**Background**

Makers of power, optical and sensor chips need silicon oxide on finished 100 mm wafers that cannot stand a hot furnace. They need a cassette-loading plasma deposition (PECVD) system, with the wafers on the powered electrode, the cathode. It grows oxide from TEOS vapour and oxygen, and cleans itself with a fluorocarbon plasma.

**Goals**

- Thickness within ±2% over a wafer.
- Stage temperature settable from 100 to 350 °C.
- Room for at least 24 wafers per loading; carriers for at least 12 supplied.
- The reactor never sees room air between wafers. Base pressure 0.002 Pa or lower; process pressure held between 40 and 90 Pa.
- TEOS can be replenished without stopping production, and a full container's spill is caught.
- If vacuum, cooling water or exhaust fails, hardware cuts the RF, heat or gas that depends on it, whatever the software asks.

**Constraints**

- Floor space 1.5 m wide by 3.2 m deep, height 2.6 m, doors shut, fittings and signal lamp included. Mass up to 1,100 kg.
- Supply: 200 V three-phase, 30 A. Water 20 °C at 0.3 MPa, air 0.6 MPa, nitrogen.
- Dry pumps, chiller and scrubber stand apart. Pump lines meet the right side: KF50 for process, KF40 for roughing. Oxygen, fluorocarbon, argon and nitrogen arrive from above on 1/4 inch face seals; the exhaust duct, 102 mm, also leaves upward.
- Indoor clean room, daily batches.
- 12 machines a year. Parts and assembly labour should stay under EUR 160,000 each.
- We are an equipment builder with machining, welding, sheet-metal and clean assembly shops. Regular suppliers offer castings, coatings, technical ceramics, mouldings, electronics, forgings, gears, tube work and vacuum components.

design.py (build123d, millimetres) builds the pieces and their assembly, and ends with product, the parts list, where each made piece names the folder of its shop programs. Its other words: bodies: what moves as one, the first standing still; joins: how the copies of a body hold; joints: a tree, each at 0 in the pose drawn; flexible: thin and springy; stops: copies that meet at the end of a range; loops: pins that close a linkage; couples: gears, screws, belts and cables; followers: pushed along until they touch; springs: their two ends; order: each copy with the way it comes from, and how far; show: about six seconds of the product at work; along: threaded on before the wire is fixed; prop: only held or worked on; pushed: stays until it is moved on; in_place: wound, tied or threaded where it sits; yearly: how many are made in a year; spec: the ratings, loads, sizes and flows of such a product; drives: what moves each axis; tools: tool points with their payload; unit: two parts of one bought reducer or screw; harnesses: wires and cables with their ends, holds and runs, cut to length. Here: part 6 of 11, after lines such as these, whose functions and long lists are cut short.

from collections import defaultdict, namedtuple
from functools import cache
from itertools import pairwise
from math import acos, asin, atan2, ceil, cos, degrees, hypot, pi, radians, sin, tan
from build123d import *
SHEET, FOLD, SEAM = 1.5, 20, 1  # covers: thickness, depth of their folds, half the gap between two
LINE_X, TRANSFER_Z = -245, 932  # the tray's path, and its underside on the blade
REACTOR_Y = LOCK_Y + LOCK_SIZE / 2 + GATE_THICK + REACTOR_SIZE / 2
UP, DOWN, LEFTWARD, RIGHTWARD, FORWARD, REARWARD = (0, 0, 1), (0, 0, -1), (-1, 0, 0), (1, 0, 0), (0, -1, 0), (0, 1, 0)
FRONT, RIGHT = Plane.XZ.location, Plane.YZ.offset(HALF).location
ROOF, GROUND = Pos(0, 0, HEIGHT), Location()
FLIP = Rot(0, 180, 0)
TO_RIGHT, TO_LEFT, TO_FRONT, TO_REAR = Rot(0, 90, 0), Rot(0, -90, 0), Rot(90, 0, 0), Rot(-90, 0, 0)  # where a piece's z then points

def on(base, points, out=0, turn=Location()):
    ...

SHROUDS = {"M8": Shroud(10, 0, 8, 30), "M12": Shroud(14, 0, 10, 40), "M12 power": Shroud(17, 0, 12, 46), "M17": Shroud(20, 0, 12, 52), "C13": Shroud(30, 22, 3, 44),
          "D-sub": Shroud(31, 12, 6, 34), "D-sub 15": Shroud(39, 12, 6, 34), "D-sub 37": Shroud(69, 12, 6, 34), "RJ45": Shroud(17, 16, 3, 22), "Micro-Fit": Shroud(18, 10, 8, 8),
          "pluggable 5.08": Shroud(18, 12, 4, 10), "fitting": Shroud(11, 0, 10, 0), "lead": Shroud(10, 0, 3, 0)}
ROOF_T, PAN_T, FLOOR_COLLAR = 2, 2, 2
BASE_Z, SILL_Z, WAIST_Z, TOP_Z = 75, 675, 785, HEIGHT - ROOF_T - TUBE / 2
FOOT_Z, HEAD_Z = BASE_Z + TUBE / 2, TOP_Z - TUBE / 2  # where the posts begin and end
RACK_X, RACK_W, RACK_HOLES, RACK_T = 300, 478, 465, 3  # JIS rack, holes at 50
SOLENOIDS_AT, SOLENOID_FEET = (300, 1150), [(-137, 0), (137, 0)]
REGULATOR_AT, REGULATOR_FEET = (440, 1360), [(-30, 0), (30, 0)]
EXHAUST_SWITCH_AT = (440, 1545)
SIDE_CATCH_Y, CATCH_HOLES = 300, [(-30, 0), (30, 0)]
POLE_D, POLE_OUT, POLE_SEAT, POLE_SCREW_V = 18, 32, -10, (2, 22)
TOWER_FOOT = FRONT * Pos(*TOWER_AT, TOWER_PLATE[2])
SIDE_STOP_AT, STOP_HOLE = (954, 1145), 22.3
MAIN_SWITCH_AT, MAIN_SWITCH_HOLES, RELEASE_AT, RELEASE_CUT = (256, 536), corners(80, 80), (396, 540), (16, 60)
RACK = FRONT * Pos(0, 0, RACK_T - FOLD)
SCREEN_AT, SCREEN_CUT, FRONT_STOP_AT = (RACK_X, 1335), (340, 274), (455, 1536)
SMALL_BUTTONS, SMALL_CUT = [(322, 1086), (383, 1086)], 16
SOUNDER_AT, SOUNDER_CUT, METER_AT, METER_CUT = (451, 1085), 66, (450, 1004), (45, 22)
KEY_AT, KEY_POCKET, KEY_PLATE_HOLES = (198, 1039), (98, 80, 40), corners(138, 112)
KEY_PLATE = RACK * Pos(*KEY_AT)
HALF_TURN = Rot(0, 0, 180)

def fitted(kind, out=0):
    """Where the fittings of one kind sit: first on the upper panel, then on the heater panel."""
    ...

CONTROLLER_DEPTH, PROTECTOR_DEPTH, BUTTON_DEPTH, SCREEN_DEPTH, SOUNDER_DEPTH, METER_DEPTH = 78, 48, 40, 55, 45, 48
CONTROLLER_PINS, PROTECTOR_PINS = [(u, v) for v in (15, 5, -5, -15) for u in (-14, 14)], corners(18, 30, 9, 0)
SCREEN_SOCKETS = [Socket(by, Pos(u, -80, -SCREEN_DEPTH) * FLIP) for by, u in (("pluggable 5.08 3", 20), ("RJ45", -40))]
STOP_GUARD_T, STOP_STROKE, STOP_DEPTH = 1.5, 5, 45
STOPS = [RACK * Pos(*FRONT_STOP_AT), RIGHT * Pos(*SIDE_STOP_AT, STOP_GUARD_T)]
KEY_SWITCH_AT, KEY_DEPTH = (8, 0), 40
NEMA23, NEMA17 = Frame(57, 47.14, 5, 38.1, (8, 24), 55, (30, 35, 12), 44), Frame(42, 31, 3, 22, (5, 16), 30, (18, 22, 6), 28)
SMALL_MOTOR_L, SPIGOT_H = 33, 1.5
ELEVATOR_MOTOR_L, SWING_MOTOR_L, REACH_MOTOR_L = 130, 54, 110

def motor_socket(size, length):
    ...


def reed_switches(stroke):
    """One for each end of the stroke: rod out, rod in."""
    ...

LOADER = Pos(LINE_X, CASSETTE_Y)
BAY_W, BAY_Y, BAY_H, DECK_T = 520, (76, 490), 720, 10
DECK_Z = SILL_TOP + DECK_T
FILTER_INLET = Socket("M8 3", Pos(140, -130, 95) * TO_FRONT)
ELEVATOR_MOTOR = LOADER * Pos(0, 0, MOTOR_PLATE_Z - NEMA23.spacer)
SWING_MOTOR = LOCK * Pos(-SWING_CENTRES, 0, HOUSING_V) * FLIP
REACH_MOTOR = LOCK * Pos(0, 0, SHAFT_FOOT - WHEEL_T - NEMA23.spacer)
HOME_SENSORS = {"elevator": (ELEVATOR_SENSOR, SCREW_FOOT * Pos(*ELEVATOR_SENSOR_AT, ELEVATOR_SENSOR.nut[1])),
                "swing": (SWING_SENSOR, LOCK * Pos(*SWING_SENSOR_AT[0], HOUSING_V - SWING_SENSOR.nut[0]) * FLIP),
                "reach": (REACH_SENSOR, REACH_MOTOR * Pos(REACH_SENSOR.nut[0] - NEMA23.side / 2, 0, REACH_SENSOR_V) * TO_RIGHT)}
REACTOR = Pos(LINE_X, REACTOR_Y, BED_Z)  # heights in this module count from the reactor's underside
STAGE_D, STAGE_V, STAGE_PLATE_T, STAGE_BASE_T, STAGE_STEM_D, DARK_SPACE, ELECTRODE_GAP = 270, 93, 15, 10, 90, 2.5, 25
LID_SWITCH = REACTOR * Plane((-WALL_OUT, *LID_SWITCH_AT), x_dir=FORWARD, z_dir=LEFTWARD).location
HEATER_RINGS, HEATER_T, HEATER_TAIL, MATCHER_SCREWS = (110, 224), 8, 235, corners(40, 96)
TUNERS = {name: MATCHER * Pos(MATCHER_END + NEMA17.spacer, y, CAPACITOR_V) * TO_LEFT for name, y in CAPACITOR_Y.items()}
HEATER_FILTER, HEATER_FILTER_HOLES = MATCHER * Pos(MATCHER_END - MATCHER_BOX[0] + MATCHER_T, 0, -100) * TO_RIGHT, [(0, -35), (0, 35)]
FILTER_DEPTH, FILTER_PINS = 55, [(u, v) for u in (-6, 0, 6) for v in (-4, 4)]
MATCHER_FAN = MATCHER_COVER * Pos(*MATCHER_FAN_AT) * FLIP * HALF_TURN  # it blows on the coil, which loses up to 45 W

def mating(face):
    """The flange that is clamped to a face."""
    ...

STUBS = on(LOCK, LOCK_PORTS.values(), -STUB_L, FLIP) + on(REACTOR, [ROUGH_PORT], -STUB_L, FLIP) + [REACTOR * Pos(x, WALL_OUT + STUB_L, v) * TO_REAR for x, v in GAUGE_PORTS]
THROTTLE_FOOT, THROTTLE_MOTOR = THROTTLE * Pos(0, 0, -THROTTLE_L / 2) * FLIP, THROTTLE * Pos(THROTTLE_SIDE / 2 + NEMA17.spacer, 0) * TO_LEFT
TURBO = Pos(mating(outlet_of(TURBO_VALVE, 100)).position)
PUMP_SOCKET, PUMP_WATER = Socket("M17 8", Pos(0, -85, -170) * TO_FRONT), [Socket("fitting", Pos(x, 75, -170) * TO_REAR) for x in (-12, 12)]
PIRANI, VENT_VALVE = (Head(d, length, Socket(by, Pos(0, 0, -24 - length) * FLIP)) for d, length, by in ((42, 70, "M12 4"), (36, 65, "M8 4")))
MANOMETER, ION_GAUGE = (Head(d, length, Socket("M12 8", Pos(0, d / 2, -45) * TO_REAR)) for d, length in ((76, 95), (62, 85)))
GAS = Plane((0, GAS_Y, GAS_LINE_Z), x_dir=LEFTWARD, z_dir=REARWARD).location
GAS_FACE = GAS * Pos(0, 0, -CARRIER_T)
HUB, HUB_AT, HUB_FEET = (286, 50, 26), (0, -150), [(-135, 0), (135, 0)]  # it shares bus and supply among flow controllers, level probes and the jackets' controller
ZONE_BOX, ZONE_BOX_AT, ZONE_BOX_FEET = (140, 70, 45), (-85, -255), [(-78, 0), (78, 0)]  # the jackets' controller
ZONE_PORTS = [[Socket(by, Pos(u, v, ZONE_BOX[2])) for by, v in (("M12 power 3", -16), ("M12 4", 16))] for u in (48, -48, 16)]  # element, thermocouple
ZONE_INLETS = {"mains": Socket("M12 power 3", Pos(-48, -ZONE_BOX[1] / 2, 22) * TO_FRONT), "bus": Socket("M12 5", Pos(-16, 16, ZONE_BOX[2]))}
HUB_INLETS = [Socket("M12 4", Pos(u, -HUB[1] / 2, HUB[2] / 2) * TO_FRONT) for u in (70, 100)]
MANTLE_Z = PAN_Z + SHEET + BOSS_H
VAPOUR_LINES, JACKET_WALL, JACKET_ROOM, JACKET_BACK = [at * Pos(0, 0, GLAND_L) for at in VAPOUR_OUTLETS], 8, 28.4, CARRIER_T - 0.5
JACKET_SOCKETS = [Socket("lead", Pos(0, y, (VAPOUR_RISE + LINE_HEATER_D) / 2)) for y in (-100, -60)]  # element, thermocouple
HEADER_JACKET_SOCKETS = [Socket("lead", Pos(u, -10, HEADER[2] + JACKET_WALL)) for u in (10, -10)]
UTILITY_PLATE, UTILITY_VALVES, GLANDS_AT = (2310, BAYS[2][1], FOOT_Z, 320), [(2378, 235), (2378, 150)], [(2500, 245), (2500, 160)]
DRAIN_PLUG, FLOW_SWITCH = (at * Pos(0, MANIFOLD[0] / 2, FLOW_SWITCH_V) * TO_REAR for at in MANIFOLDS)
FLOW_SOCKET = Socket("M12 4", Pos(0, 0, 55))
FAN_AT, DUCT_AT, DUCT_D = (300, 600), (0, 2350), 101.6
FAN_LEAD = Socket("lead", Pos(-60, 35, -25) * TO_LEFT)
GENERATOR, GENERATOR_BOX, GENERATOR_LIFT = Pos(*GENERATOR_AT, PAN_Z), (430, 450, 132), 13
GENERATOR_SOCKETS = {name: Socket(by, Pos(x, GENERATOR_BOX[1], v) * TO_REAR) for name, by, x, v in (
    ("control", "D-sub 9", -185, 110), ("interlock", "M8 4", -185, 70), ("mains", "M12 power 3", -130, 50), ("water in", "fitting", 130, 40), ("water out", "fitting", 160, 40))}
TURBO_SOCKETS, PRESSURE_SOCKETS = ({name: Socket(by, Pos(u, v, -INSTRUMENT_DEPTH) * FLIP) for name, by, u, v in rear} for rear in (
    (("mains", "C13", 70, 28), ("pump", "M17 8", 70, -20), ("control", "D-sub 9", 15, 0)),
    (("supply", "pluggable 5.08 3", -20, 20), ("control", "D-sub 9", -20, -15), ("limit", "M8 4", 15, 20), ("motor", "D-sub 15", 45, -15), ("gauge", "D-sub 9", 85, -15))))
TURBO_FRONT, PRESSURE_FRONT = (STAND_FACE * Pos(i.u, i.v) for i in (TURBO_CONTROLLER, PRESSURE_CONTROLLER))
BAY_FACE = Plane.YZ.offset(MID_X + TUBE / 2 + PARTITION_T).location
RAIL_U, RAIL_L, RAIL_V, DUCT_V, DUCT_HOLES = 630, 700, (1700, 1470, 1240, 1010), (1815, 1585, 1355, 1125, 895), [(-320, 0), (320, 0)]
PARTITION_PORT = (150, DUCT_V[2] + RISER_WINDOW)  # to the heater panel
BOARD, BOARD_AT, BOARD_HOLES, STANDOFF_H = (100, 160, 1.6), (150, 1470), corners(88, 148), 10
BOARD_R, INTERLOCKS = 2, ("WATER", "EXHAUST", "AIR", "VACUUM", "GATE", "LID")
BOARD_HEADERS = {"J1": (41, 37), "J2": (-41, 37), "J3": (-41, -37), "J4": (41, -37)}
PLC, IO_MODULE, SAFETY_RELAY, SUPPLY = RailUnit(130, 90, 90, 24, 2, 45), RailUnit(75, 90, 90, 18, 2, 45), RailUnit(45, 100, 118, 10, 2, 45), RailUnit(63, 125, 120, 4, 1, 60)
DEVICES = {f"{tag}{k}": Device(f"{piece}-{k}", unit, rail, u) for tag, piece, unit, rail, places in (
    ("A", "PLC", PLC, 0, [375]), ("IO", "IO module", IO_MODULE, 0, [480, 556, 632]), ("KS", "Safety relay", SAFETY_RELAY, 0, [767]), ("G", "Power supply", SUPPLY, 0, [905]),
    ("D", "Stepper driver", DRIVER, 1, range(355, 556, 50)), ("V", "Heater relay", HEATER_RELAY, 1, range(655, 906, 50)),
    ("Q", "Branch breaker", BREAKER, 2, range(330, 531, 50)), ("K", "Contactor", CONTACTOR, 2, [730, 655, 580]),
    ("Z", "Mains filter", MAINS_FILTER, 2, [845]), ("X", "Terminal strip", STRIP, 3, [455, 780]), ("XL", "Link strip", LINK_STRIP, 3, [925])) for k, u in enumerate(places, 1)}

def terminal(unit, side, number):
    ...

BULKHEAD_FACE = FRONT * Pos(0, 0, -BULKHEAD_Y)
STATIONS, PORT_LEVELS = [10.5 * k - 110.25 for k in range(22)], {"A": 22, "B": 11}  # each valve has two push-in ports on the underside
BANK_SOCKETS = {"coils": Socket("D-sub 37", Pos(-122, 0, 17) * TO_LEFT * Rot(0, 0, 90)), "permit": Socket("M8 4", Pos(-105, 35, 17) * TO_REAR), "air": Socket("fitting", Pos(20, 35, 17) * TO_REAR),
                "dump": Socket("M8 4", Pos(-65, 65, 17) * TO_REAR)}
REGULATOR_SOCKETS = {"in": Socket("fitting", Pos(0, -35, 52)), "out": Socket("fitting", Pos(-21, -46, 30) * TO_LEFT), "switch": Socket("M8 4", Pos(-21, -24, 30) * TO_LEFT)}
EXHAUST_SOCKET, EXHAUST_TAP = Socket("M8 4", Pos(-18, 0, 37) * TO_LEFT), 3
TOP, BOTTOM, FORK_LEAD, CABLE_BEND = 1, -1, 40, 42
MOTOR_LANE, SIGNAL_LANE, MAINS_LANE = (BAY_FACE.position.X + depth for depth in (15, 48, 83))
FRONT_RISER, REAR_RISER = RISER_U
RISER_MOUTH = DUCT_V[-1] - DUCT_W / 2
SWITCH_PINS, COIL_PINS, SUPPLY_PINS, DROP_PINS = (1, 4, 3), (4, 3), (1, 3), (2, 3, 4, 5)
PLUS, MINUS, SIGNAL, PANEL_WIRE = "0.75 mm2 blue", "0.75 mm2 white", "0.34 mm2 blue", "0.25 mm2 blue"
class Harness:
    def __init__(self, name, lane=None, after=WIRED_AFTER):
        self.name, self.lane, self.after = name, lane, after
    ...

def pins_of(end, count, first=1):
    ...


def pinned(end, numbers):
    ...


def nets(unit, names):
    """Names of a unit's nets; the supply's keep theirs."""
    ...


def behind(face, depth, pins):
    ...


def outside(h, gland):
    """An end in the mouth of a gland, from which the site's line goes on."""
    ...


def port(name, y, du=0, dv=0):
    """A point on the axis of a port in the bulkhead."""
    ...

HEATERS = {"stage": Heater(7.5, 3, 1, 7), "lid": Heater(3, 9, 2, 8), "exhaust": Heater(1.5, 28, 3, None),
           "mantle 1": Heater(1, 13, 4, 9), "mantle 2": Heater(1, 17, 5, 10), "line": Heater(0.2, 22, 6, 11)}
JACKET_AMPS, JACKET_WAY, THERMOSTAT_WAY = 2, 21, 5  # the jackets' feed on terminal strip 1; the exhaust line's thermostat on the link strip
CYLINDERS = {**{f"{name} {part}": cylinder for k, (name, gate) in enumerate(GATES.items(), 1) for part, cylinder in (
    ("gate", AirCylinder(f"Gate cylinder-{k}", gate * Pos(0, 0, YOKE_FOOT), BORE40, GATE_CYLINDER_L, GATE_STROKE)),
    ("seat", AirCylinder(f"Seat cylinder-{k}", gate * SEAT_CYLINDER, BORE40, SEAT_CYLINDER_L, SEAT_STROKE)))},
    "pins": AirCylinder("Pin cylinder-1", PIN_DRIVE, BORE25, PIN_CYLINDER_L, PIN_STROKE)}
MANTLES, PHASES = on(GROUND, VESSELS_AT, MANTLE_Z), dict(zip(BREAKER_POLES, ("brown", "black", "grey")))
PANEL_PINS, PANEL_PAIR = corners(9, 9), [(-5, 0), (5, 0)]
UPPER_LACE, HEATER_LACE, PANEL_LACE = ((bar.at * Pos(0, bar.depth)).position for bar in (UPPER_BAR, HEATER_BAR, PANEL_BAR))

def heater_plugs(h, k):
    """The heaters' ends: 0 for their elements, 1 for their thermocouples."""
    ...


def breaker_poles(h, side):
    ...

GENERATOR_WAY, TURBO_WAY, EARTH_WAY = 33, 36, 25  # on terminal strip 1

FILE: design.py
def wire_power():
    """Main breaker, filter, two contactors in series, branch breakers; behind the heater contactor, for each heater a protector, a relay and its cable."""
    h, lane = Harness("Power", MAINS_LANE), MAINS_LANE
    breaker, stud, heaters = breaker_poles(h, TOP), h.earth(2, UP), heater_plugs(h, 0)
    branches = {"Q4": ("L2", "L3"), "Q3": ("L3", "L1"), "Q2": ("L2", "L3"), "Q1": ("L1", "L2")}
    for k, (phase, colour) in enumerate(PHASES.items(), 1):
        size = f"6 mm2 {colour}"
        h.wire(f"{phase}_ON", [f"{breaker}.{phase}", *h.pins("Z1", BOTTOM)], size, 20)
        h.wire(f"{phase}_CLEAN", [*h.pins("Z1", TOP), *h.pins("K1", TOP), *(h.pins("Q5", TOP) if k > 1 else [])], size, 20)
        h.wire(f"{phase}_K1", [*h.pins("K1", BOTTOM), *h.pins("K2", BOTTOM)], size, 19)
        h.wire(f"{phase}_K2", [*h.pins("K2", TOP), *(h.pins(tag, TOP, 1, pair.index(phase) + 1)[0] for tag, pair in branches.items() if phase in pair)], size, 19)
    h.wire("PE", [f"{stud}.1", *h.pins("X1", BOTTOM, 1, EARTH_WAY)], "6 mm2 green-yellow", 0)
    for pin, tag, size in zip(h.pins("X1", TOP, 2, EARTH_WAY), ("Z1", "G1"), (6, 2.5)):
        h.wire("PE", [pin, *h.pins(tag, BOTTOM)], f"{size} mm2 green-yellow", 0)
    protectors = [h.terminals(f"F{k}", f"Circuit protector-{k}", "spade 6.3", behind(at, PROTECTOR_DEPTH, PROTECTOR_PINS)) for k, at in enumerate(fitted("protectors", -RACK_T), 1)]
    for tag, amps, load in ("Q1", 10, h.pins("X1", TOP, 2, GENERATOR_WAY)), ("Q2", 2, h.pins("X1", TOP, 2, TURBO_WAY)), ("Q5", 2.5, h.pins("G1", BOTTOM, 2)):
        for net, *pins in zip(nets(tag, "U V"), h.pins(tag, BOTTOM, 2), load):
            h.wire(net, pins, "2.5 mm2 black", amps)
    for tag, amps, loads in ("Q3", 12, protectors[:3]), ("Q4", 4.2, protectors[:2:-1]):
        for pole, net in enumerate(nets(tag, "U V"), 1):
            h.wire(net, [*h.pins(tag, BOTTOM), *h.pins("K3", BOTTOM)], "2.5 mm2 black", amps)
            h.wire(f"{net}_K3", [*h.pins("K3", TOP), *(f"{f}.{pole}" for f in loads)], "2.5 mm2 black", amps)
    for k, ((name, heater), protector) in enumerate(zip(HEATERS.items(), protectors)):
        (fused, switched, other), relay, ways = nets(name, "F U V"), h.pins(f"V{k + 1}", BOTTOM, 2), h.pins("X1", TOP, 2, heater.way)
        branch = h.pins("X1", TOP, 1, JACKET_WAY) if name == "line" else []  # the jackets' controller is fed ahead of the relay
        for net, pins in (fused, [f"{protector}.3", relay[0], *branch]), (other, [f"{protector}.4", ways[1]]):
            h.wire(net, pins, "1.5 mm2 black", heater.amps + JACKET_AMPS * len(branch))
        h.wire(switched, [relay[1], ways[0]], "1.5 mm2 black", heater.amps)
        if name in heaters:
            h.cable("1 screened silicone cable", h.pins("X1", BOTTOM, 3, heater.way), heaters[name], [switched, other, "PE"], heater.amps)
    jacket = h.plug("jackets", "Jacket controller-1", GAS_FACE * Pos(*ZONE_BOX_AT), ZONE_INLETS["mains"])
    h.cable("1 silicone cable", h.pins("X1", BOTTOM, 1, JACKET_WAY) + h.pins("X1", BOTTOM, 2, HEATERS["line"].way + 1), jacket, nets("line", "F V PE"), JACKET_AMPS)

    # The bay and both panels, each with its own earth
    bonds = h.earth(5, RIGHTWARD), h.earth(6, LEFTWARD)
    for number, bond in zip((EARTH_WAY + 2, EARTH_WAY - 1), bonds):
        h.wire("PE", [*h.pins("X1", TOP, 1, number), f"{bond}.1"], "2.5 mm2 green-yellow", 0)
    y, z, x = UPPER_LACE.Y + 10, UPPER_LACE.Z, h.anchors[protectors[0]][0].X
    ties = h.ties("Upper lacing bar-1", RIGHTWARD, (275, y, z), (200, y, z))
    bond = [bonds[0], (350, 26, 1640), (350, y - 30, 1640), (x, y, 1640)]
    h.lay(*h.gather([bond, *([f, (x, y, h.anchors[f][0].Z)] for f in protectors[:3])], (x, y, z)), *ties)
    upper = [ties[-1], (lane, y, z), (lane, FRONT_RISER, z), (lane, FRONT_RISER, DUCT_V[0])]
    y, z, (port_y, port_z) = HEATER_LACE.Y + 10.5, HEATER_LACE.Z, PARTITION_PORT
    ties = h.ties("Heater lacing bar-1", RIGHTWARD, (-90, y, z))
    bond = [bonds[1], (-405, 51, 1850), (-405, y, 1850), (-405, y, z)]
    h.lay(h.gather([bond, *([f, (at.X, y, at.Z), (at.X, y, z)] for f in protectors[3:] for at in h.anchors[f][:1])], (0, y, z), lead=30)[0], *ties)
    left = [*ties, (-60, y + 3, z), (-30, y + 3, port_z + 4), (20, port_y + 8, port_z + 4), (lane, port_y + 8, port_z + 4), (lane, FRONT_RISER, port_z + 4), (lane, FRONT_RISER, DUCT_V[0])]
    fork, = h.forks(UP, (540, 330, 700))
    ties = h.ties("Bearer-1", RIGHTWARD, (460, 589, 785), (250, 589, 785))
    h.lay(stud, (526, 330, 640), (540, 330, 670), fork)
    h.lay(breaker, (545, MAIN_SWITCH_AT[0], 665), (540, 330, 665), fork, (540, 330, 754), *h.ties("Catch rail-1", REARWARD, (540, 440, 754)), (540, 540, 754), (500, 560, 754), (500, 589, 785), *ties)
    feeder = [ties[-1], (lane, 580, 785), (lane, 580, DUCT_V[4])]
    mouth = h.gather([h.duct(0, REAR_RISER, upper, left), *(h.duct(k, REAR_RISER) for k in (1, 2, 3)), h.duct(4, REAR_RISER, feeder)], (lane, REAR_RISER, 0))[0]

    # Along the right trough to the reactor and the gas cabinet
    entry, rear = h.forks(REARWARD, (470, 1180, 658), (470, 1660, 658))
    h.run(mouth, (lane, REAR_RISER, 785), *h.ties("Bearer-2", RIGHTWARD, (320, 1029, 785)), (470, 1010, 785), (470, 1030, 658), entry)
    h.lay(entry, rear)
    bearer = h.ties("Bearer-4", RIGHTWARD, (330, 1697.5, 790), (170, 1697.5, 790), (20, 1697.5, 790), (-90, 1697, 790)) + h.clips("Bearer-4", RIGHTWARD, (-240, 1693.5, 790), (-380, 1693.5, 790))
    h.run(rear, (470, 1745, 658), (450, 1715, 790), *bearer, (-480, 1700, 790), (-485, 1700, 660), (-490, 1450, 640), heaters["stage"])
    h.run(bearer[2], (-40, 1698, 790), (-95, 1780, 830), heaters["line"])
    h.run(bearer[3], (-150, 1705, 790), (-150, 1830, 880), (-190, 1830, 1060), heaters["lid"], radius=120)  # a loop round the lid's hinge
    wall, floor = h.ties("Bulkhead-1", UP, (470, 1944, 480), (440, 1944, 260)), h.ties("Rear floor-1", RIGHTWARD, (330, 1990, 109), (-110, 1990, 106))
    h.run(rear, port("heaters", 2020), (470, 2000, 560), *wall, (440, 1960, 109), *floor)
    h.run(floor[0], (220, 2000, 115), (220, 2050, MANTLE_Z + 100), heaters["mantle 2"])
    h.run(floor[1], (-220, 2000, 115), (-220, 2050, MANTLE_Z + 100), heaters["mantle 1"])
    h.run(wall[0], (470, 1950, 400), (400, 1985, 400), *h.ties("Bulkhead-1", RIGHTWARD, (290, 1941.5, 480)), (133, 1984, 480), jacket)


def wire_jackets():
    """Each jacket's own leads, for its element and its thermocouple, plug into the jackets' controller."""
    jackets = [*((f"Vapour jacket-{k}", at, JACKET_SOCKETS) for k, at in enumerate(VAPOUR_LINES, 1)), ("Header jacket-1", GAS, HEADER_JACKET_SOCKETS)]
    for (copy, at, leads), ports in zip(jackets, ZONE_PORTS):
        name = copy.replace("-", " ")
        for part, lead, socket, y in zip(("element", "thermocouple"), leads, ports, (2140, 2180)):
            h = Harness(f"{name} {part}")
            ends = h.plug("controller", "Jacket controller-1", GAS_FACE * Pos(*ZONE_BOX_AT), socket), h.plug("jacket", copy, at, lead)
            if part == "element":
                h.cable("0.5 silicone cable", *ends, nets(name, "U V PE"), 0.75)
            else:
                h.cable(a=ends[0], b=ends[1], nets=nets(name, "T+ T-"), **THERMOCOUPLE)
            (x, _, z), (far_x, _, far_z) = (h.anchors[end][0] for end in ends)
            h.run(ends[0], (x, y, z), (far_x, y, max(z, far_z)), ends[1])


def wire_stage():
    """Inside the matcher, the heater's own leads cross from its tail to the filter."""
    h = Harness("Stage", after="Stem nut-1")
    tail = h.end("tail", "Stage heater-1", "lead", REACTOR * Pos(0, 0, STAGE_V - STAGE_PLATE_T - HEATER_TAIL) * FLIP)
    block = h.terminals("filter", "Heater filter-1", "ferrule", on(HEATER_FILTER, FILTER_PINS, FILTER_DEPTH))
    for net, *pins in zip(nets("element", "U V"), pins_of(tail, 2), pins_of(block, 2)):
        h.wire(net, pins, "1 mm2 white silicone", HEATERS["stage"].amps)
    for first, pair in (3, "T+ T-"), (5, "L+ L-"):
        h.cable(a=pins_of(tail, 2, first), b=pins_of(block, 2, first), nets=nets("element", pair), **THERMOCOUPLE)
    h.run(tail, (LINE_X, REACTOR_Y, HEATER_FILTER.position.Z), block, radius=30)


def wire_instrument_mains():
    h = Harness("Instrument mains")
    generator, turbo = h.plug("generator", "RF generator-1", GENERATOR, GENERATOR_SOCKETS["mains"]), h.plug("turbo", "Turbo controller-1", TURBO_FRONT, TURBO_SOCKETS["mains"])
    strip = strip_ways(h, "X1", range(GENERATOR_WAY, TURBO_WAY + 3))
    h.cable("1.5 cable", pins_of(strip, 3, GENERATOR_WAY), generator, nets("Q1", "U V PE"), 10)
    h.cable("1.5 cable", pins_of(strip, 3, TURBO_WAY), turbo, nets("Q2", "U V PE"), 2)
    post = h.ties("Short tube-2", UP, (82.5, 606, 620), (82.5, 606, 460))
    h.run(strip, (105, 555, 935), (105, 555, 760), (82.5, 606, 680), *post)
    h.run(post[1], (82.5, 606, 398), (82.5, 500, 398), turbo)
    h.run(post[1], (90, 606, 330), (169, 640, 250), (169, 640, 152), generator)


def strip_ways(h, tag, ways):
    """Lower terminals of a strip, whose wires go straight down through the last duct."""
    device = DEVICES[tag]
    return h.terminals(tag, device.copy, "ferrule", {n: BAY_FACE * Pos(device.u, RAIL_V[device.rail]) * Pos(*terminal(device.unit, BOTTOM, n)) * TO_FRONT for n in ways})


# ---------------------------------------------------------------- 24 V and signals
# Terminal strip 2: the odd ways to 27 are bridged to +24 V behind fuses of their own, the even ones to 0 V; then earth, the site's lines and the chain of stops.
PANEL_WAY, SITE_WAY, SITE_SENSOR_WAY, STOP_WAY, DOOR_EARTH_WAY, RETURN_WAY = 27, 31, 34, 36, 38, 39
SITE_SIGNALS = nets("site", "pumps running scrubber")
THERMOCOUPLE = {"kind": "0.2 type K thermocouple cable", "amps": 0, "d": 2.6}


def wire_cabinet(h):
    """Supplies, safety circuit and commands between the devices on the rails."""
    for net, colour, *pins in zip(("+24V", "GND"), ("blue", "white"), h.pins("G1", TOP, 2), h.pins("X2", TOP, 2)):
        h.wire(net, pins, f"4 mm2 {colour}", 18)
    for pins, amps in (h.pins("A1", BOTTOM, 2, 47), 2), (h.pins("KS1", BOTTOM, 2), 1.5), (pins_of("J1", 2), 0.2):
        h.supply(h.pins("X2", TOP, 2), [pins], amps)
    # First zone: stops and side door drop the contactors and the board's permits. Second zone: these and the loading door cut the transfer motors and the cylinders' air.
    # The Off button or the PLC drops both zones by an enable input; only the On button resets them.
    coils, (feed, ground) = [h.pins(tag, side, 2) for side in (TOP, BOTTOM) for tag in ("K1", "K2")], h.pins("X2", TOP, 2)
    h.wire("SAFE", ["J1.3", *h.pins("KS1", BOTTOM), coils[0][0], coils[1][0]], PLUS, 0.8)
    h.wire("GND", [ground, coils[2][0], coils[3][0], *h.pins("K3", BOTTOM)], MINUS, 0.6)
    for net, pins in ("+24V", [feed, coils[2][1]]), ("K1_OPEN", [coils[0][1], coils[1][1]]), ("K2_OPEN", [coils[3][1], *h.pins("KS1", BOTTOM)]):
        h.wire(net, pins, SIGNAL)
    for net, *pins in zip(nets("chain", "1 2"), h.pins("X2", TOP, 2, RETURN_WAY), h.pins("KS1", BOTTOM, 2)):
        h.wire(net, pins, SIGNAL)
    drivers, (feed, ground) = [h.pins(f"D{k}", TOP, 2) for k in range(1, 6)], h.pins("X2", TOP, 2)
    h.wire("+24V", [feed, *h.pins("KS1", BOTTOM)], "1.5 mm2 blue", 5)
    h.wire("MOTION", [*h.pins("KS1", BOTTOM), *(pair[0] for pair in drivers[2::-1])], "1.5 mm2 blue", 5)
    h.wire("GND", [ground, *(pair[1] for pair in drivers[2::-1])], "1.5 mm2 white", 5)
    h.supply(h.pins("X2", TOP, 2), drivers[:2:-1], 2)
    for k in range(1, 6):
        for net, *pins in zip(nets(f"D{k}", "step dir home alarm"), h.pins("A1", BOTTOM, 4), h.pins(f"D{k}", TOP, 4)):
            h.wire(net, pins, SIGNAL)
    for net, *pins in zip(INTERLOCKS, pins_of("J1", 6, 5), h.pins("IO3", TOP, 6)):
        h.wire(net, pins, SIGNAL)
    for net, *pins in zip(("PLC_ENABLE", "POWER_IS_ON", "DOOR_IS_SHUT"), h.pins("IO3", TOP, 3), h.pins("KS1", TOP, 3, 17)):
        h.wire(net, pins, SIGNAL)


def wire_panels(h, sensors):
    """Upper panel, heater panel, loading door and both fans. Gives the runs that enter the top duct."""
    controllers = [h.terminals(f"TC{k}", f"Temperature controller-{k}", "ferrule", behind(at, CONTROLLER_DEPTH, CONTROLLER_PINS)) for k, at in enumerate(fitted("controllers"), 1)]
    buttons = [h.terminals(f"{colour} {k}", f"{colour.title()} button-{k}", "ferrule", behind(at, BUTTON_DEPTH, PANEL_PINS))
               for colour in ("green", "red", "white") for k, at in enumerate(fitted(colour), 1)]
    upper, left = (sorted((end for end in controllers + buttons if side * h.anchors[end][0].X > 0), key=lambda end: abs(h.anchors[end][0].X)) for side in (1, -1))
    for panel in upper, left:
        h.supply(h.pins("X2", TOP, 2), [pins_of(end, 2) for end in panel], 1.2)
    for button in buttons:
        for net, *pins in zip(nets(button, "key lamp"), pins_of(button, 2, 3), h.pins("IO3" if "white" in button else "IO2", TOP, 2)):
            h.wire(net, pins, PANEL_WIRE)
    for net, pin, number in zip(nets("heat bus", "A B"), h.pins("A1", TOP, 2, 17), (7, 8)):
        h.wire(net, [pin, *(f"{end}.{number}" for end in upper + left if end in controllers)], "0.25 mm2 violet")
    # The board's permit passes the five latching limiters and the exhaust line's thermostat in series, and holds the heater contactor in: a relay that fails shorted is cut off on both poles.
    relays, (out, back), net, source = [h.pins(f"V{k}", TOP, 2) for k in range(1, 7)], h.pins("XL1", TOP, 2, THERMOSTAT_WAY), "HEAT_OK", "J1.4"
    for name, limiter in ((name, heater.limiter) for name, heater in HEATERS.items() if heater.limiter):
        h.wire(net, [source, f"TC{limiter}.5"], SIGNAL, 0.2)
        (net,), source = nets(name, "cool"), f"TC{limiter}.6"
    h.wire(net, [source, out], SIGNAL, 0.2)
    h.wire("ALL_COOL", [back, *h.pins("K3", TOP), *h.pins("IO3", TOP), *(f"TC{heater.controller}.5" for heater in HEATERS.values())], SIGNAL, 0.2)
    h.wire("GND", [h.pins("X2", TOP, 2)[1], *(pair[1] for pair in relays[::-1])], MINUS)
    for (name, heater), relay in zip(HEATERS.items(), relays):
        call, = nets(name, "call")
        h.wire(call, [f"TC{heater.controller}.6", relay[0]], SIGNAL)
        h.cable(a=sensors[name], b=pins_of(f"TC{heater.controller}", 2, 3), nets=nets(name, "T+ T-"), **THERMOCOUPLE)
        if heater.limiter:
            h.cable(a=pins_of(sensors[name], 2, 3), b=pins_of(f"TC{heater.limiter}", 2, 3), nets=nets(name, "L+ L-"), **THERMOCOUPLE)
    catch = h.end("loading door", "Loading door catch-1", "lead", Pos(-450, 22, 748) * FLIP)
    fan, filter_ = h.plug("fan", "Cabinet fan-1", ROOF * Pos(*FAN_AT, -ROOF_T), FAN_LEAD), h.plug("filter unit", "Filter unit-1", LOADER * Pos(0, 0, DECK_Z + BAY_H + 2), FILTER_INLET)
    h.cable("0.25 cable", catch, h.pins("KS1", TOP, 4, 7), nets("loading", "1 2 3 4"))
    for end, amps in (fan, 0.25), (pinned(filter_, SUPPLY_PINS), 1):
        h.cable("0.34 cable", h.pins("X2", TOP, 2), end, ["+24V", "GND"], amps)

    def columns(ends, y, z):
        """The wires of each column of a panel rise to its bar; those of a row above the bar come down in front of it."""
        places = {end: h.anchors[end][0] for end in ends}
        return [*(h.gather([[end, (x, y, at.Z)] for end, at in places.items() if round(at.X) == x and at.Z < z], (x, y, z), lead=15) for x in sorted({round(at.X) for at in places.values() if at.Z < z})),
                *([end, (at.X, y - 25, at.Z), (at.X, y - 25, z), (at.X, y, z)] for end, at in places.items() if at.Z > z)]

    lane, y, z = h.lane, UPPER_LACE.Y, UPPER_LACE.Z - 12
    first, *others = columns(upper, y, z)
    fork, = h.forks(REARWARD, (lane, y + 50, z))
    h.lay(*h.gather(others, (lane, y, z), "Upper lacing bar-1", 25), fork)
    h.lay(*first, fork)
    upper = [fork, (lane, FRONT_RISER, z), (lane, FRONT_RISER, DUCT_V[0])]
    y, z, (port_y, port_z) = HEATER_LACE.Y, HEATER_LACE.Z - 13.5, PARTITION_PORT
    post = h.clips("Post-1", UP, *((-517.5, 50, level) for level in (830, 1050, 1270, 1490)))
    back, = h.clips("Post-1", UP, (-530, 72.5, 1690))
    h.lay(catch, (-450, 22, 722), (-510, 22, 722), (-510, 50, 745), (-517, 50, 790), *post, (-517, 50, 1520), (-514, 76, 1565), (-530, 76, 1620), back)
    left = h.gather([[back, (-530, 73, z), (-530, y, z)], [filter_, (-105, 140, 1527), (-105, 140, 1590), (-115, y, 1660), (-115, y, z)], *columns(left, y, z)], (-40, y, z), "Heater lacing bar-1", 32)
    left += [(20, port_y - 5, port_z - 4), (lane, port_y - 5, port_z - 4), (lane, 190, port_z - 14), (lane, FRONT_RISER, port_z - 14)]
    board = [[ref, (140, at.Y, at.Z), *([(140, 165, slot)] if at.Y < BOARD_AT[0] else []), (lane, FRONT_RISER, slot)]
             for ref, slot in zip(BOARD_HEADERS, (1505, 1480, 1455, 1430)) for at in h.anchors[ref][:1]]
    return upper, h.gather([*board, left], (lane, FRONT_RISER, DUCT_V[0])), [fan, (lane, 635, 1923), (lane, 655, 1860), (lane, 655, DUCT_V[0])]

def wire_control():
    h = Harness("Control", SIGNAL_LANE)
    for ref, at in zip(BOARD_HEADERS, on(BAY_FACE * Pos(*BOARD_AT), BOARD_HEADERS.values(), 30)):
        h.ends[ref], h.anchors[ref] = {"board": "Interlock board-1", "ref": ref, "out": RIGHTWARD}, (at.position, Vector(RIGHTWARD))
    sensors, bank = heater_plugs(h, 1), BULKHEAD_FACE * Pos(*SOLENOIDS_AT)
    wire_cabinet(h)
    panels = wire_panels(h, {**sensors, "exhaust": h.pins("X2", TOP, 2, SITE_SENSOR_WAY)})

    # To the interlock board
    for k, (signal, end) in enumerate(zip(INTERLOCKS, (
            h.plug("flow", "Flow switch-1", FLOW_SWITCH, FLOW_SOCKET), h.plug("draught", "Exhaust switch-1", BULKHEAD_FACE * Pos(*EXHAUST_SWITCH_AT), EXHAUST_SOCKET),
            h.plug("air", "Air regulator-1", BULKHEAD_FACE * Pos(*REGULATOR_AT), REGULATOR_SOCKETS["switch"]), h.plug("vacuum", "Pressure controller-1", PRESSURE_FRONT, PRESSURE_SOCKETS["limit"]),
            None, h.end("lid switch", "Lid switch-1", "lead", LID_SWITCH * Pos(0, -34, 5) * TO_FRONT)))):
        if end:
            h.cable("0.25 cable", pins_of(f"J{2 + k // 3}", 3, 3 * (k % 3) + 1), end if h.ends[end]["by"] == "lead" else pinned(end, SWITCH_PINS), ["+24VF", signal, "GND"])
    # The inner gate counts as shut only when it is up and seated: those two reed switches lie in series.
    links = h.pins("XL1", TOP, 4)
    for net, pins in ("+24VF", ["J3.4", links[0]]), ("GATE_UP", [links[1], *h.pins("IO1", BOTTOM), links[2]]), ("GATE", [links[3], "J3.5"]):
        h.wire(net, pins, SIGNAL)
    in_series = {"inner gate": ["+24VF", "GATE_UP"], "inner seat": ["GATE_UP", "GATE"]}
    h.cable("0.25 cable", pins_of("J2", 2, 10), pinned(h.plug("gas permit", "Solenoid bank-1", bank, BANK_SOCKETS["permit"]), COIL_PINS), ["GAS_OK", "GND"], 0.2)
    h.cable("0.25 cable", "J4", h.plug("RF permit", "RF generator-1", GENERATOR, GENERATOR_SOCKETS["interlock"]), ["RF_A", "RF_B"])
    # The second zone feeds the dump valve and the coils of the cylinders' valves. Without it, gates and pins stop where they are.
    h.cable("0.25 cable", h.pins("KS1", BOTTOM, 2), pinned(h.plug("dump", "Solenoid bank-1", bank, BANK_SOCKETS["dump"]), COIL_PINS), ["MOTION_AIR", "GND"], 0.15)

    # To the PLC and its modules
    for name, c in CYLINDERS.items():
        end = h.terminals(name, c.copy, "lead", [c.at * Pos(-c.size.side / 2 - 2, u + du, v) * TO_LEFT for u, v in reed_switches(c.stroke) for du in (-0.7, 0.7)])
        for first, place in (1, "out"), (3, "in"):
            if name in in_series and place == "out":
                h.cable("0.14 cable", h.pins("XL1", BOTTOM, 2), pins_of(end, 2, first), in_series[name], d=2.8)
            else:
                h.cable("0.14 cable", h.pins("IO1", BOTTOM, 2), pins_of(end, 2, first), nets(name, f"+24V {place}"), d=2.8)
    coils = [f"Y{k + 1}" for k in range(len(STATIONS) + len(CYLINDERS))]  # each cylinder's closed-centre valve has two
    h.cable("0.14 cable", h.pins("IO2", BOTTOM, len(coils) + 1), h.plug("coils", "Solenoid bank-1", bank, BANK_SOCKETS["coils"]), [*coils, "GND"])
    for name, copy, stub, head in ("pirani", "Pirani gauge-1", 1, PIRANI), ("ion gauge", "Ion gauge-1", 5, ION_GAUGE):
        h.cable("0.25 screened cable", h.pins("IO3", BOTTOM, 4), h.plug(name, copy, mating(STUBS[stub]), head.socket), nets(name, "+24V value GND trip"), 0.1)
    h.cable("0.25 cable", h.pins("IO3", BOTTOM, 2), pinned(h.plug("vent", "Vent valve-1", mating(STUBS[2]), VENT_VALVE.socket), COIL_PINS), ["VENT", "GND"], 0.13)
    h.cable("0.14 screened cable", h.pins("IO3", BOTTOM, 2), pins_of(sensors["stage"], 2, 5), ["BIAS", "GND"], d=3.4)
    for net, *pins in zip(SITE_SIGNALS, h.pins("IO1", BOTTOM, 3), h.pins("X2", TOP, 3, SITE_WAY)):
        h.wire(net, pins, SIGNAL)
    hub = GAS_FACE * Pos(*HUB_AT)
    for name, copy, unit, socket in (("generator", "RF generator-1", GENERATOR, GENERATOR_SOCKETS["control"]), ("turbo", "Turbo controller-1", TURBO_FRONT, TURBO_SOCKETS["control"]),
                                     ("pressure", "Pressure controller-1", PRESSURE_FRONT, PRESSURE_SOCKETS["control"]), ("gas bus", "Gas hub-1", hub, HUB_INLETS[0])):
        h.cable("0.14 screened twisted-pair cable", h.pins("A1", BOTTOM, 4), h.plug(name, copy, unit, socket), nets(name, "TX+ TX- RX+ RX-"))
    h.cable("0.5 cable", h.pins("X2", BOTTOM, 2, 23), h.plug("pressure supply", "Pressure controller-1", PRESSURE_FRONT, PRESSURE_SOCKETS["supply"]), ["+24V", "GND"], 1.7)
    h.cable("0.75 cable", h.pins("X2", BOTTOM, 2, 25), pinned(h.plug("gas supply", "Gas hub-1", hub, HUB_INLETS[1]), SUPPLY_PINS), ["+24V", "GND"], 3.4)

    h.cable("0.34 cable", h.pins("X2", TOP, 2), h.plug("matcher fan", "Cabinet fan-2", MATCHER_FAN, FAN_LEAD), ["+24V", "GND"], 0.25)
    # Down the rear riser, and both ways along the left trough
    mouth = h.gather([h.duct(0, REAR_RISER, *panels), *(h.duct(k, REAR_RISER) for k in range(1, 5))], (h.lane, REAR_RISER, 0))[0]
    front, middle, outlet, rear = h.forks(REARWARD, (14, 800, 662), (14, 1150, 662), (14, 1390, 662), (14, 1680, 662))
    h.run(mouth, (h.lane, REAR_RISER, 790), (14, 960, 725), (14, 880, 662), front)
    h.run(mouth, (h.lane, REAR_RISER, 790), (14, 1010, 722), (14, 1070, 662), middle)
    h.lay(middle, outlet, rear)
    h.run(outlet, (28, 1440, 660), (28, 1475, 526), "matcher fan", radius=40)
    post, bearer = h.ties("Short tube-2", UP, (14.5, 625, 520), (17, 625, 330)), h.clips("Bearer-1", RIGHTWARD, (-110, 649.5, 798), (-330, 649, 798))
    h.run(front, (14, 625, 650), *post)
    h.run(post[0], (14.5, 625, 400), (-96, 450, 370), "turbo")
    h.fan(post[1], "pressure", "pressure supply", "vacuum")
    for end, z in ("generator", 212), ("RF permit", 172):
        h.run(post[1], (10, 625, z + 20), (10, 700, z), (114, 700, z), end)
    h.run(front, (14, 700, 662), (-20, 670, 798), *bearer)
    h.run(bearer[0], (-160, 665, 798), (-160, 660, 604), "outer seat")
    h.run(bearer[1], (-370, 660, 798), (-350, 660, 600), (-340, 545, 440), "outer gate")
    h.run(bearer[1], (-400, 660, 798), (-415, 660, 560), (-415, 735, 560), "vent")
    bearer = h.ties("Bearer-3", RIGHTWARD, (-110, 1250, 753), (-330, 1250, 754))
    h.run(middle, (14, 1210, 662), (-10, 1250, 753), *bearer)
    h.run(bearer[0], (-190, 1250, 750), (-185, 1255, 660), (-175, 1225, 604), "inner seat", radius=30)
    h.run(bearer[1], (-370, 1250, 754), (-340, 1155, 440), "inner gate")
    h.run(bearer[1], (-415, 1250, 750), (-415, 1080, 540), (-415, 965, 540), "pirani")
    h.run(bearer[1], (-410, 1250, 750), "pins")
    h.run(bearer[1], (-480, 1252, 750), (-511, 1300, 790), (-511, 1250, 900), "lid switch")
    bearer = h.ties("Bearer-4", RIGHTWARD, (-110, 1680, 754)) + h.clips("Bearer-4", RIGHTWARD, (-300, 1680, 756))
    h.run(rear, (14, 1750, 662), (-30, 1720, 754), *bearer, (-400, 1680, 745), (-480, 1600, 650), (-480, 1450, 611), sensors["stage"])
    h.run(bearer[0], (-215, 1690, 745), (-215, 1839, 745), "ion gauge")
    h.run(bearer[0], (-140, 1690, 750), (-95, 1815, 770), sensors["line"])
    h.run(bearer[1], (-410, 1700, 750), (-410, 1820, 880), (-330, 1820, 1060), sensors["lid"], radius=120)

    # On the bulkhead, and through it
    low, = h.ties("Bulkhead-1", RIGHTWARD, (120, 1932.5, 690))
    wall = h.ties("Bulkhead-1", UP, (70, 1928, 1020), (130, 1930, 1240), (320, 1932.5, 1440))
    h.run(rear, (14, 1900, 662), low)
    h.run(rear, (14, 1850, 662), (70, 1860, 850), wall[0], (70, 1918, 1150), "coils")
    h.run(wall[0], (60, 1928, 1170), wall[1], (130, 1925, 1290), (195, 1918, 1290), "gas permit")
    h.run(wall[1], (130, 1925, 1336), "air")
    h.run(wall[1], (130, 1922, 1315), (235, 1918, 1315), "dump")
    h.run(wall[1], (130, 1930, 1370), (320, 1932, 1370), wall[2], (320, 1920, 1545), "draught")
    h.run(low, (300, 1932, 690), *h.ties("Bulkhead-1", UP, (300, 1932.5, 560), (360, 1932.5, 330)), (370, 1880, 220), (420, 1650, 215), (543, 1650, 170), "flow")
    fork, = h.forks(REARWARD, port("signals", 1950, -4))
    wall, = h.ties("Bulkhead-1", UP, (10, 1942.5, 420))
    h.run(rear, (14, 1810, 662), port("signals", 1860, -4), fork, port("signals", 2000, -4), wall)
    for end, x in ("gas bus", -70), ("gas supply", -100):
        h.run(fork, port("signals", 2010, -4), (x, 1974, 650), end)
    h.fan(wall, sensors["mantle 1"], sensors["mantle 2"])


def wire_tower():
    """Its leads cross over the heater panel, and follow that panel's wires."""
    h = Harness("Tower", MOTOR_LANE + 15)
    tower = h.end("tower", "Tower pole-1", "lead", TOWER_FOOT * Pos(0, -1, POLE_OUT - 7) * FLIP)
    for net, colour, *pins in zip(nets("tower", "red amber green GND"), ("red", "orange", "green", "black"), pins_of(tower, 4), h.pins("IO3", TOP, 4, 26)):
        h.wire(net, pins, f"AWG22 {colour}")
    (x, _, top), y, z, (port_y, port_z) = h.anchors[tower][0], HEATER_LACE.Y, HEATER_LACE.Z + 6.5, PARTITION_PORT
    rail, wall = h.clips("Head rail-1", REARWARD, (-505, 45, HEAD_Z - 2.5)) + h.clips("Partition-1", REARWARD, (79.5, 195, port_z + 9))
    ties = h.ties("Heater lacing bar-1", RIGHTWARD, *((at, y, z) for at in (-470, -320, -200, -60)))
    h.lay(tower, (x, 14, top), (-505, 14, top), (-505, 14, HEAD_Z - 3), rail, (-505, 100, HEAD_Z - 3), (-505, y, z + 30), (-505, y, z), *ties)
    h.lay(ties[-1], (-20, y, z), (-10, port_y - 5, z), (10, port_y - 5, port_z + 9), (h.lane, port_y - 5, port_z + 9), (81, 178, port_z + 9), wall)
    h.lay(wall, (82, 208, port_z + 9), (h.lane, 215, port_z + 9), (h.lane, FRONT_RISER, port_z + 9), *h.duct(0, FRONT_RISER)[::-1])


def wire_site():
    """To the site's pumps and scrubber, and the heated exhaust line with its thermocouple and its limit thermostat."""
    h, heater = Harness("Site lines"), HEATERS["exhaust"]
    site, power = outside(h, 2), strip_ways(h, "X1", range(heater.way, heater.way + 3))
    signals = strip_ways(h, "X2", [PANEL_WAY, PANEL_WAY + 1, *range(SITE_WAY, SITE_SENSOR_WAY + 2)])
    h.cable("1 screened silicone cable", pins_of(power, 3, heater.way), site, nets("exhaust", "U V PE"), heater.amps)
    h.cable("0.25 screened cable", pins_of(signals, 2, PANEL_WAY) + pins_of(signals, 3, SITE_WAY), pins_of(site, 5, 4), ["+24V", "GND", *SITE_SIGNALS])
    h.cable(a=pins_of(signals, 2, SITE_SENSOR_WAY), b=pins_of(site, 2, 9), nets=nets("exhaust", "T+ T-"), **THERMOCOUPLE)
    limit = strip_ways(h, "XL1", range(THERMOSTAT_WAY, THERMOSTAT_WAY + 2))
    h.cable("0.25 cable", pins_of(limit, 2, THERMOSTAT_WAY), pins_of(site, 2, 11), ["LINE_COOL", "ALL_COOL"], 0.2, d=3.4)
    trough = h.clips("Cable trough-2", REARWARD, (445, 800, 653.5), (445, 1700, 653.5))
    h.run(power, (105, 505, 935), (105, 505, 725), (140, 620, 725), *h.clips("Bearer-1", RIGHTWARD, (230, 620, 756.5), (340, 620, 756.5)), (445, 620, 750), (445, 700, 654), trough[0])
    fork, = h.forks(UP, (105, 855, 790))
    h.lay(signals, (105, 855, 935), fork)
    h.lay(limit, (105, 930, 935), (105, 930, 850), (116, 900, 830), (108, 862, 815), fork)
    h.run(fork, (105, 855, 735), (250, 700, 735), (445, 680, 660), trough[0])
    h.lay(*trough)
    h.run(trough[1], port("heaters", 1880, -10), port("heaters", 2020, -10), (430, 2000, 560), *h.ties("Bulkhead-1", UP, (425, 1943.5, 480), (415, 1943.5, 230)), (420, 1960, 125),
          *h.ties("Rear floor-1", REARWARD, (420, 2130, 108.5), (420, 2380, 108.5)), (420, 2500, 120), (470, *GLANDS_AT[1]), site)


def wire_operator_panel():
    h, lane = Harness("Operator panel", MOTOR_LANE), MOTOR_LANE
    screen, network = (h.plug(name, "Touch panel-1", RACK * Pos(*SCREEN_AT), socket) for name, socket in zip(("screen", "network"), SCREEN_SOCKETS))
    stop_, start, finish, sounder, meter, key = (h.terminals(name, copy, "ferrule", behind(*back)) for name, copy, *back in (
        ("stop", "Stop switch-1", STOPS[0], STOP_DEPTH, PANEL_PINS), ("on", "On button-1", RACK * Pos(*SMALL_BUTTONS[0]), BUTTON_DEPTH, PANEL_PINS),
        ("off", "Off button-1", RACK * Pos(*SMALL_BUTTONS[1]), BUTTON_DEPTH, PANEL_PINS), ("sounder", "Sounder-1", RACK * Pos(*SOUNDER_AT), SOUNDER_DEPTH, PANEL_PAIR),
        ("meter", "Hour meter-1", RACK * Pos(*METER_AT), METER_DEPTH, PANEL_PAIR), ("key", "Key switch-1", KEY_PLATE * Pos(*KEY_SWITCH_AT, SHEET - KEY_POCKET[2]), KEY_DEPTH, PANEL_PAIR)))
    stud, plc = h.earth(4, LEFTWARD), h.end("PLC", "PLC-1", "RJ45", BAY_FACE * Pos(330, RAIL_V[0] + PLC.h / 2, 18) * TO_REAR, SHROUDS["RJ45"].plug)
    h.supply(h.pins("X2", TOP, 2, PANEL_WAY), [pins_of(end, 2) for end in (screen, start, finish)], 1.3)
    h.wire("PE", [*h.pins("X2", TOP, 1, PANEL_WAY + 2), f"{stud}.1"], "2.5 mm2 green-yellow flex", 0)
    h.wire("PE", [*h.pins("X2", TOP, 1, PANEL_WAY + 3), f"{screen}.3"], "0.75 mm2 green-yellow", 0)
    h.cables.append({"kind": "Cat6 slim patch cable", "d": 3.8, "from": plc, "to": network})
    for net, *pins in zip(nets("stop", "1 2 3 4"), pins_of(stop_, 4), h.pins("KS1", TOP, 2) + h.pins("X2", TOP, 2, STOP_WAY)):
        h.wire(net, pins, "0.5 mm2 blue flex")
    h.wire("RESET", [f"{start}.3", *h.pins("KS1", TOP)], PANEL_WIRE)
    for net, pin in zip(("ON_LAMP", "OFF_KEY", "OFF_LAMP", "SOUNDER", "GND", "RF_HOURS", "GND", "+24V", "SERVICE_KEY"),
                        [f"{start}.4", *pins_of(finish, 2, 3), *pins_of(sounder, 2), *pins_of(meter, 2), *pins_of(key, 2)]):
        h.wire(net, [pin, *(h.pins("KS1", TOP) if net == "OFF_KEY" else []), *h.pins("IO1", TOP)], PANEL_WIRE)
    y, z = PANEL_LACE.Y + 9, PANEL_LACE.Z
    bar = h.ties("Panel lacing bar-1", RIGHTWARD, (420, y - 2, z), (290, y - 1, z), (170, y + 1, z))
    h.lay(stop_, (455, 90, 1536), (455, 90, 1490), *h.clips("Touch panel-1", UP, (455, 74.5, 1440), (455, 74.5, 1230)), (455, 74.5, z), *bar)
    for end, tie, back in (meter, 0, 105), (sounder, 0, 95), (finish, 1, 90), (start, 1, 90), (key, 2, 120):
        at = h.anchors[end][0]
        h.lay(end, (at.X, back, at.Z), (at.X, back, z), bar[tie])
    h.lay(stud, (300, 26, 1020), (300, 80, 1020), (320, y, z), bar[1])
    h.lay(screen, (320, 110, 1255), (320, 110, z), bar[1])
    h.run(network, (260, 145, 1255), (250, 120, z), bar[2], radius=45)
    tie, = h.ties("Partition-1", REARWARD, (83.5, 170, 980))
    h.run(bar[2], (100, y, z), (100, 40, 1060), (88, 60, 980), tie, cover="spiral")  # the loop at the hinge
    fork, _ = h.gather([h.duct(0, FRONT_RISER, [plc, (lane, h.anchors[plc][0].Y, DUCT_V[0])]), h.duct(3, FRONT_RISER)], (lane, FRONT_RISER, 0))
    h.run(tie, (lane, FRONT_RISER, 980), fork)


def wire_side_door():
    h = Harness("Side door")
    strip, stud = strip_ways(h, "X2", range(STOP_WAY, RETURN_WAY + 2)), h.earth(3, REARWARD)
    stop_ = h.terminals("stop", "Stop switch-2", "ferrule", behind(STOPS[1], STOP_DEPTH, PANEL_PINS))
    catch = h.end("catch", "Side door catch-1", "lead", RIGHT * Pos(SIDE_CATCH_Y, WAIST_Z + 12, 8 - FOLD) * TO_REAR)
    for k in (0, 1):
        h.wire(f"STOP_{3 + k}", [f"{strip}.{STOP_WAY + k}", f"{stop_}.{1 + k}"], "0.5 mm2 blue flex")
        h.wire(f"STOP_{5 + k}", [f"{stop_}.{3 + k}", f"{catch}.{1 + k}"], "0.5 mm2 blue flex")
        h.wire(f"CHAIN_{1 + k}", [f"{catch}.{3 + k}", f"{strip}.{RETURN_WAY + k}"], "0.5 mm2 blue flex")
    h.wire("PE", [f"{strip}.{DOOR_EARTH_WAY}", f"{stud}.1"], "4 mm2 green-yellow flex", 0)
    fork, = h.forks(REARWARD, (545, 960, 814))
    door, = h.clips("Side door-1", UP, (584.5, 1000, 1100))
    h.lay(strip, (105, 880, 935), (105, 880, 835), *h.ties("Partition-1", REARWARD, (80.5, 950, 835)), (80.5, 1065, 835), (110, 1065, 813.5),
          *h.clips("Bearer-2", RIGHTWARD, (220, 1065, 813.5), (400, 1065, 813.5)), (480, 1065, 814), (480, 900, 814), (545, 900, 814), fork)
    h.lay(catch, (578, SIDE_CATCH_Y, 825), (545, SIDE_CATCH_Y + 20, 825), (545, 350, 812.5), *h.clips("Catch rail-1", REARWARD, *((545, y, 812.5) for y in (390, 620, 850))), fork)
    post = h.clips("Post-5", UP, (540, 1036.5, 980), (540, 1036, 1280))
    h.lay(fork, (540, 1036, 814), *post)
    h.run(post[1], (540, 1030, 1370), (560, 940, 1370), (570, 960, 1220), door, cover="spiral")  # the loop at the hinge
    h.lay(door, (584.5, 1000, 1068), (584, 992, 1060), stud)
    h.lay(door, (584.5, 1000, 1075), (515, 975, 1075), (515, *SIDE_STOP_AT), stop_)


# ---------------------------------------------------------------- Motors, pump and RF
def wire_motors():
    h = Harness("Motors", MOTOR_LANE)
    motors = (("elevator", "Elevator motor-1", ELEVATOR_MOTOR * HALF_TURN, NEMA23, ELEVATOR_MOTOR_L, 3), ("swing", "Swing motor-1", SWING_MOTOR, NEMA23, SWING_MOTOR_L, 2.8),
              ("reach", "Reach motor-1", REACH_MOTOR, NEMA23, REACH_MOTOR_L, 2), *((name, f"Small motor-{k}", at, NEMA17, SMALL_MOTOR_L, 1.5) for k, (name, at) in enumerate(TUNERS.items(), 1)))
    for k, (name, copy, at, size, length, amps) in enumerate(motors, 1):
        cores = nets(name, "A+ A- B+ B- 5V GND EA EB" + " brake+ brake-" * (name == "elevator"))
        h.cable("0.34 screened robot cable", h.pins(f"D{k}", BOTTOM, len(cores)), h.plug(name, copy, at, motor_socket(size, length)), cores, [amps] * 4 + [0.2] * 6)
        if name in HOME_SENSORS:
            sensor, at = HOME_SENSORS[name]
            end = h.end(f"{name} home", f"{name.title()} sensor-1", "lead", at * Pos(0, 0, -sensor.length) * FLIP)
            h.cable("0.14 robot cable", h.pins(f"D{k}", BOTTOM, 3), end, nets(name, "+24V home GND"), d=2.9)
    mouth, = h.forks(UP, (h.lane, REAR_RISER, RISER_MOUTH + 10))
    h.lay(*h.duct(2, REAR_RISER), mouth)
    front, rear = h.forks(REARWARD, (-11, 820, 657), (-12, 1200, 657))
    h.run(mouth, (h.lane, REAR_RISER, 815), (-11, 1010, 745), (-12, 1080, 657), rear)
    h.run(rear, (-10, 1270, 657), (7, 1315, 607), "load")
    h.run(rear, (-12, 1410, 660), (7, 1460, 607), "tune")
    h.run(mouth, (h.lane, REAR_RISER, 815), (-11, 970, 745), (-11, 890, 657), front)
    bearer, post = h.clips("Bearer-1", RIGHTWARD, (-190, 650.5, 772)), h.ties("Short tube-2", UP, (45, 652.5, 490), (45, 652.5, 400))
    h.run(front, (-11, 700, 657), (-70, 670, 772), *bearer, (-320, 660, 772), "swing")
    h.run(*bearer, (-230, 660, 772), (-180, 800, 795), (-205, 885, 800), "swing home", radius=25)
    h.run(front, (-11, 690, 657), (45, 660, 570), *post)
    floor, = h.ties("Front floor-1", RIGHTWARD, (-100, 560, 107.5))
    h.run(post[1], (45, 660, 300), (-10, 665, 250), (-10, 570, 107.5), floor, (-245, 550, 110), (-245, 460, 171), "elevator")
    h.run(floor, (-190, 550, 110), (-200, 335, 250), "elevator home")
    # Hanging loops take up the arm's swing.
    h.run(post[1], (45, 670, 300), (-20, 760, 190), (-220, 800, 190), (-245, 745, 420), (-245, 745, 558), "reach", radius=110)
    h.run(post[1], (45, 670, 320), (-20, 780, 240), (-260, 850, 240), *h.clips("Reach motor-1", UP, (-275.5, 850, 570), (-275.5, 850, 630)), (-276, 850, 660), (-305, 850, 680), (-305, 850, 707), "reach home", radius=110)


def wire_vacuum():
    """The turbo pump's cable; throttle motor and manometer on the pressure controller."""
    h = Harness("Vacuum")
    drive, stepper, gauge = (h.plug(name, copy, front, rear[name]) for name, copy, front, rear in (
        ("pump", "Turbo controller-1", TURBO_FRONT, TURBO_SOCKETS), *((name, "Pressure controller-1", PRESSURE_FRONT, PRESSURE_SOCKETS) for name in ("motor", "gauge"))))
    h.cable("0.5 screened cable", drive, h.plug("turbo", "Turbo pump-1", TURBO, PUMP_SOCKET), nets("pump", "U V W PE speed heat common"), [3, 3, 3, 0, 0.05, 0.05, 0.05])
    # The vane has no stop: the controller finds the shut position from the encoder's index.
    h.cable("0.25 screened cable", stepper, h.plug("throttle", "Small motor-3", THROTTLE_MOTOR, motor_socket(NEMA17, SMALL_MOTOR_L)), nets("throttle", "A+ A- B+ B- 5V GND EA EB EZ"), [1.5] * 4 + [0.1] * 5)
    h.cable("0.25 screened cable", gauge, h.plug("manometer", "Manometer-1", mating(STUBS[4]), MANOMETER.socket), nets("manometer", "+24V GND value common"), 0.6)
    floor, = h.ties("Front floor-1", REARWARD, (-20, 440, 108))
    post = h.ties("Short tube-2", UP, (48, 589, 250), (48, 587.5, 440))
    h.fan(floor, stepper, gauge)
    h.run(floor, (30, 575, 108), *post)
    h.run(drive, (-41, 450, 350), (48, 575, 350), post[1])
    entry, pump, rear = h.forks(REARWARD, (41, 820, 684), (41, 1080, 684), (41, 1420, 684))
    h.run(post[1], (48, 580, 530), (110, 590, 570), (100, 680, 590), (41, 700, 684), entry)
    h.lay(entry, pump, rear)
    h.run(pump, (45, 1155, 715), (127, 1155, 715), (127, 1170, 630), "turbo")
    h.run(rear, (45, 1480, 700), (120, 1500, 740), (216, 1480, 776), "throttle")
    h.run(rear, (41, 1570, 684), (20, 1625, 798), *h.clips("Bearer-4", RIGHTWARD, (-70, 1637, 798), (-240, 1637, 798)), (-335, 1625, 798), (-335, 1630, 735), (-335, 1839, 735), "manometer")
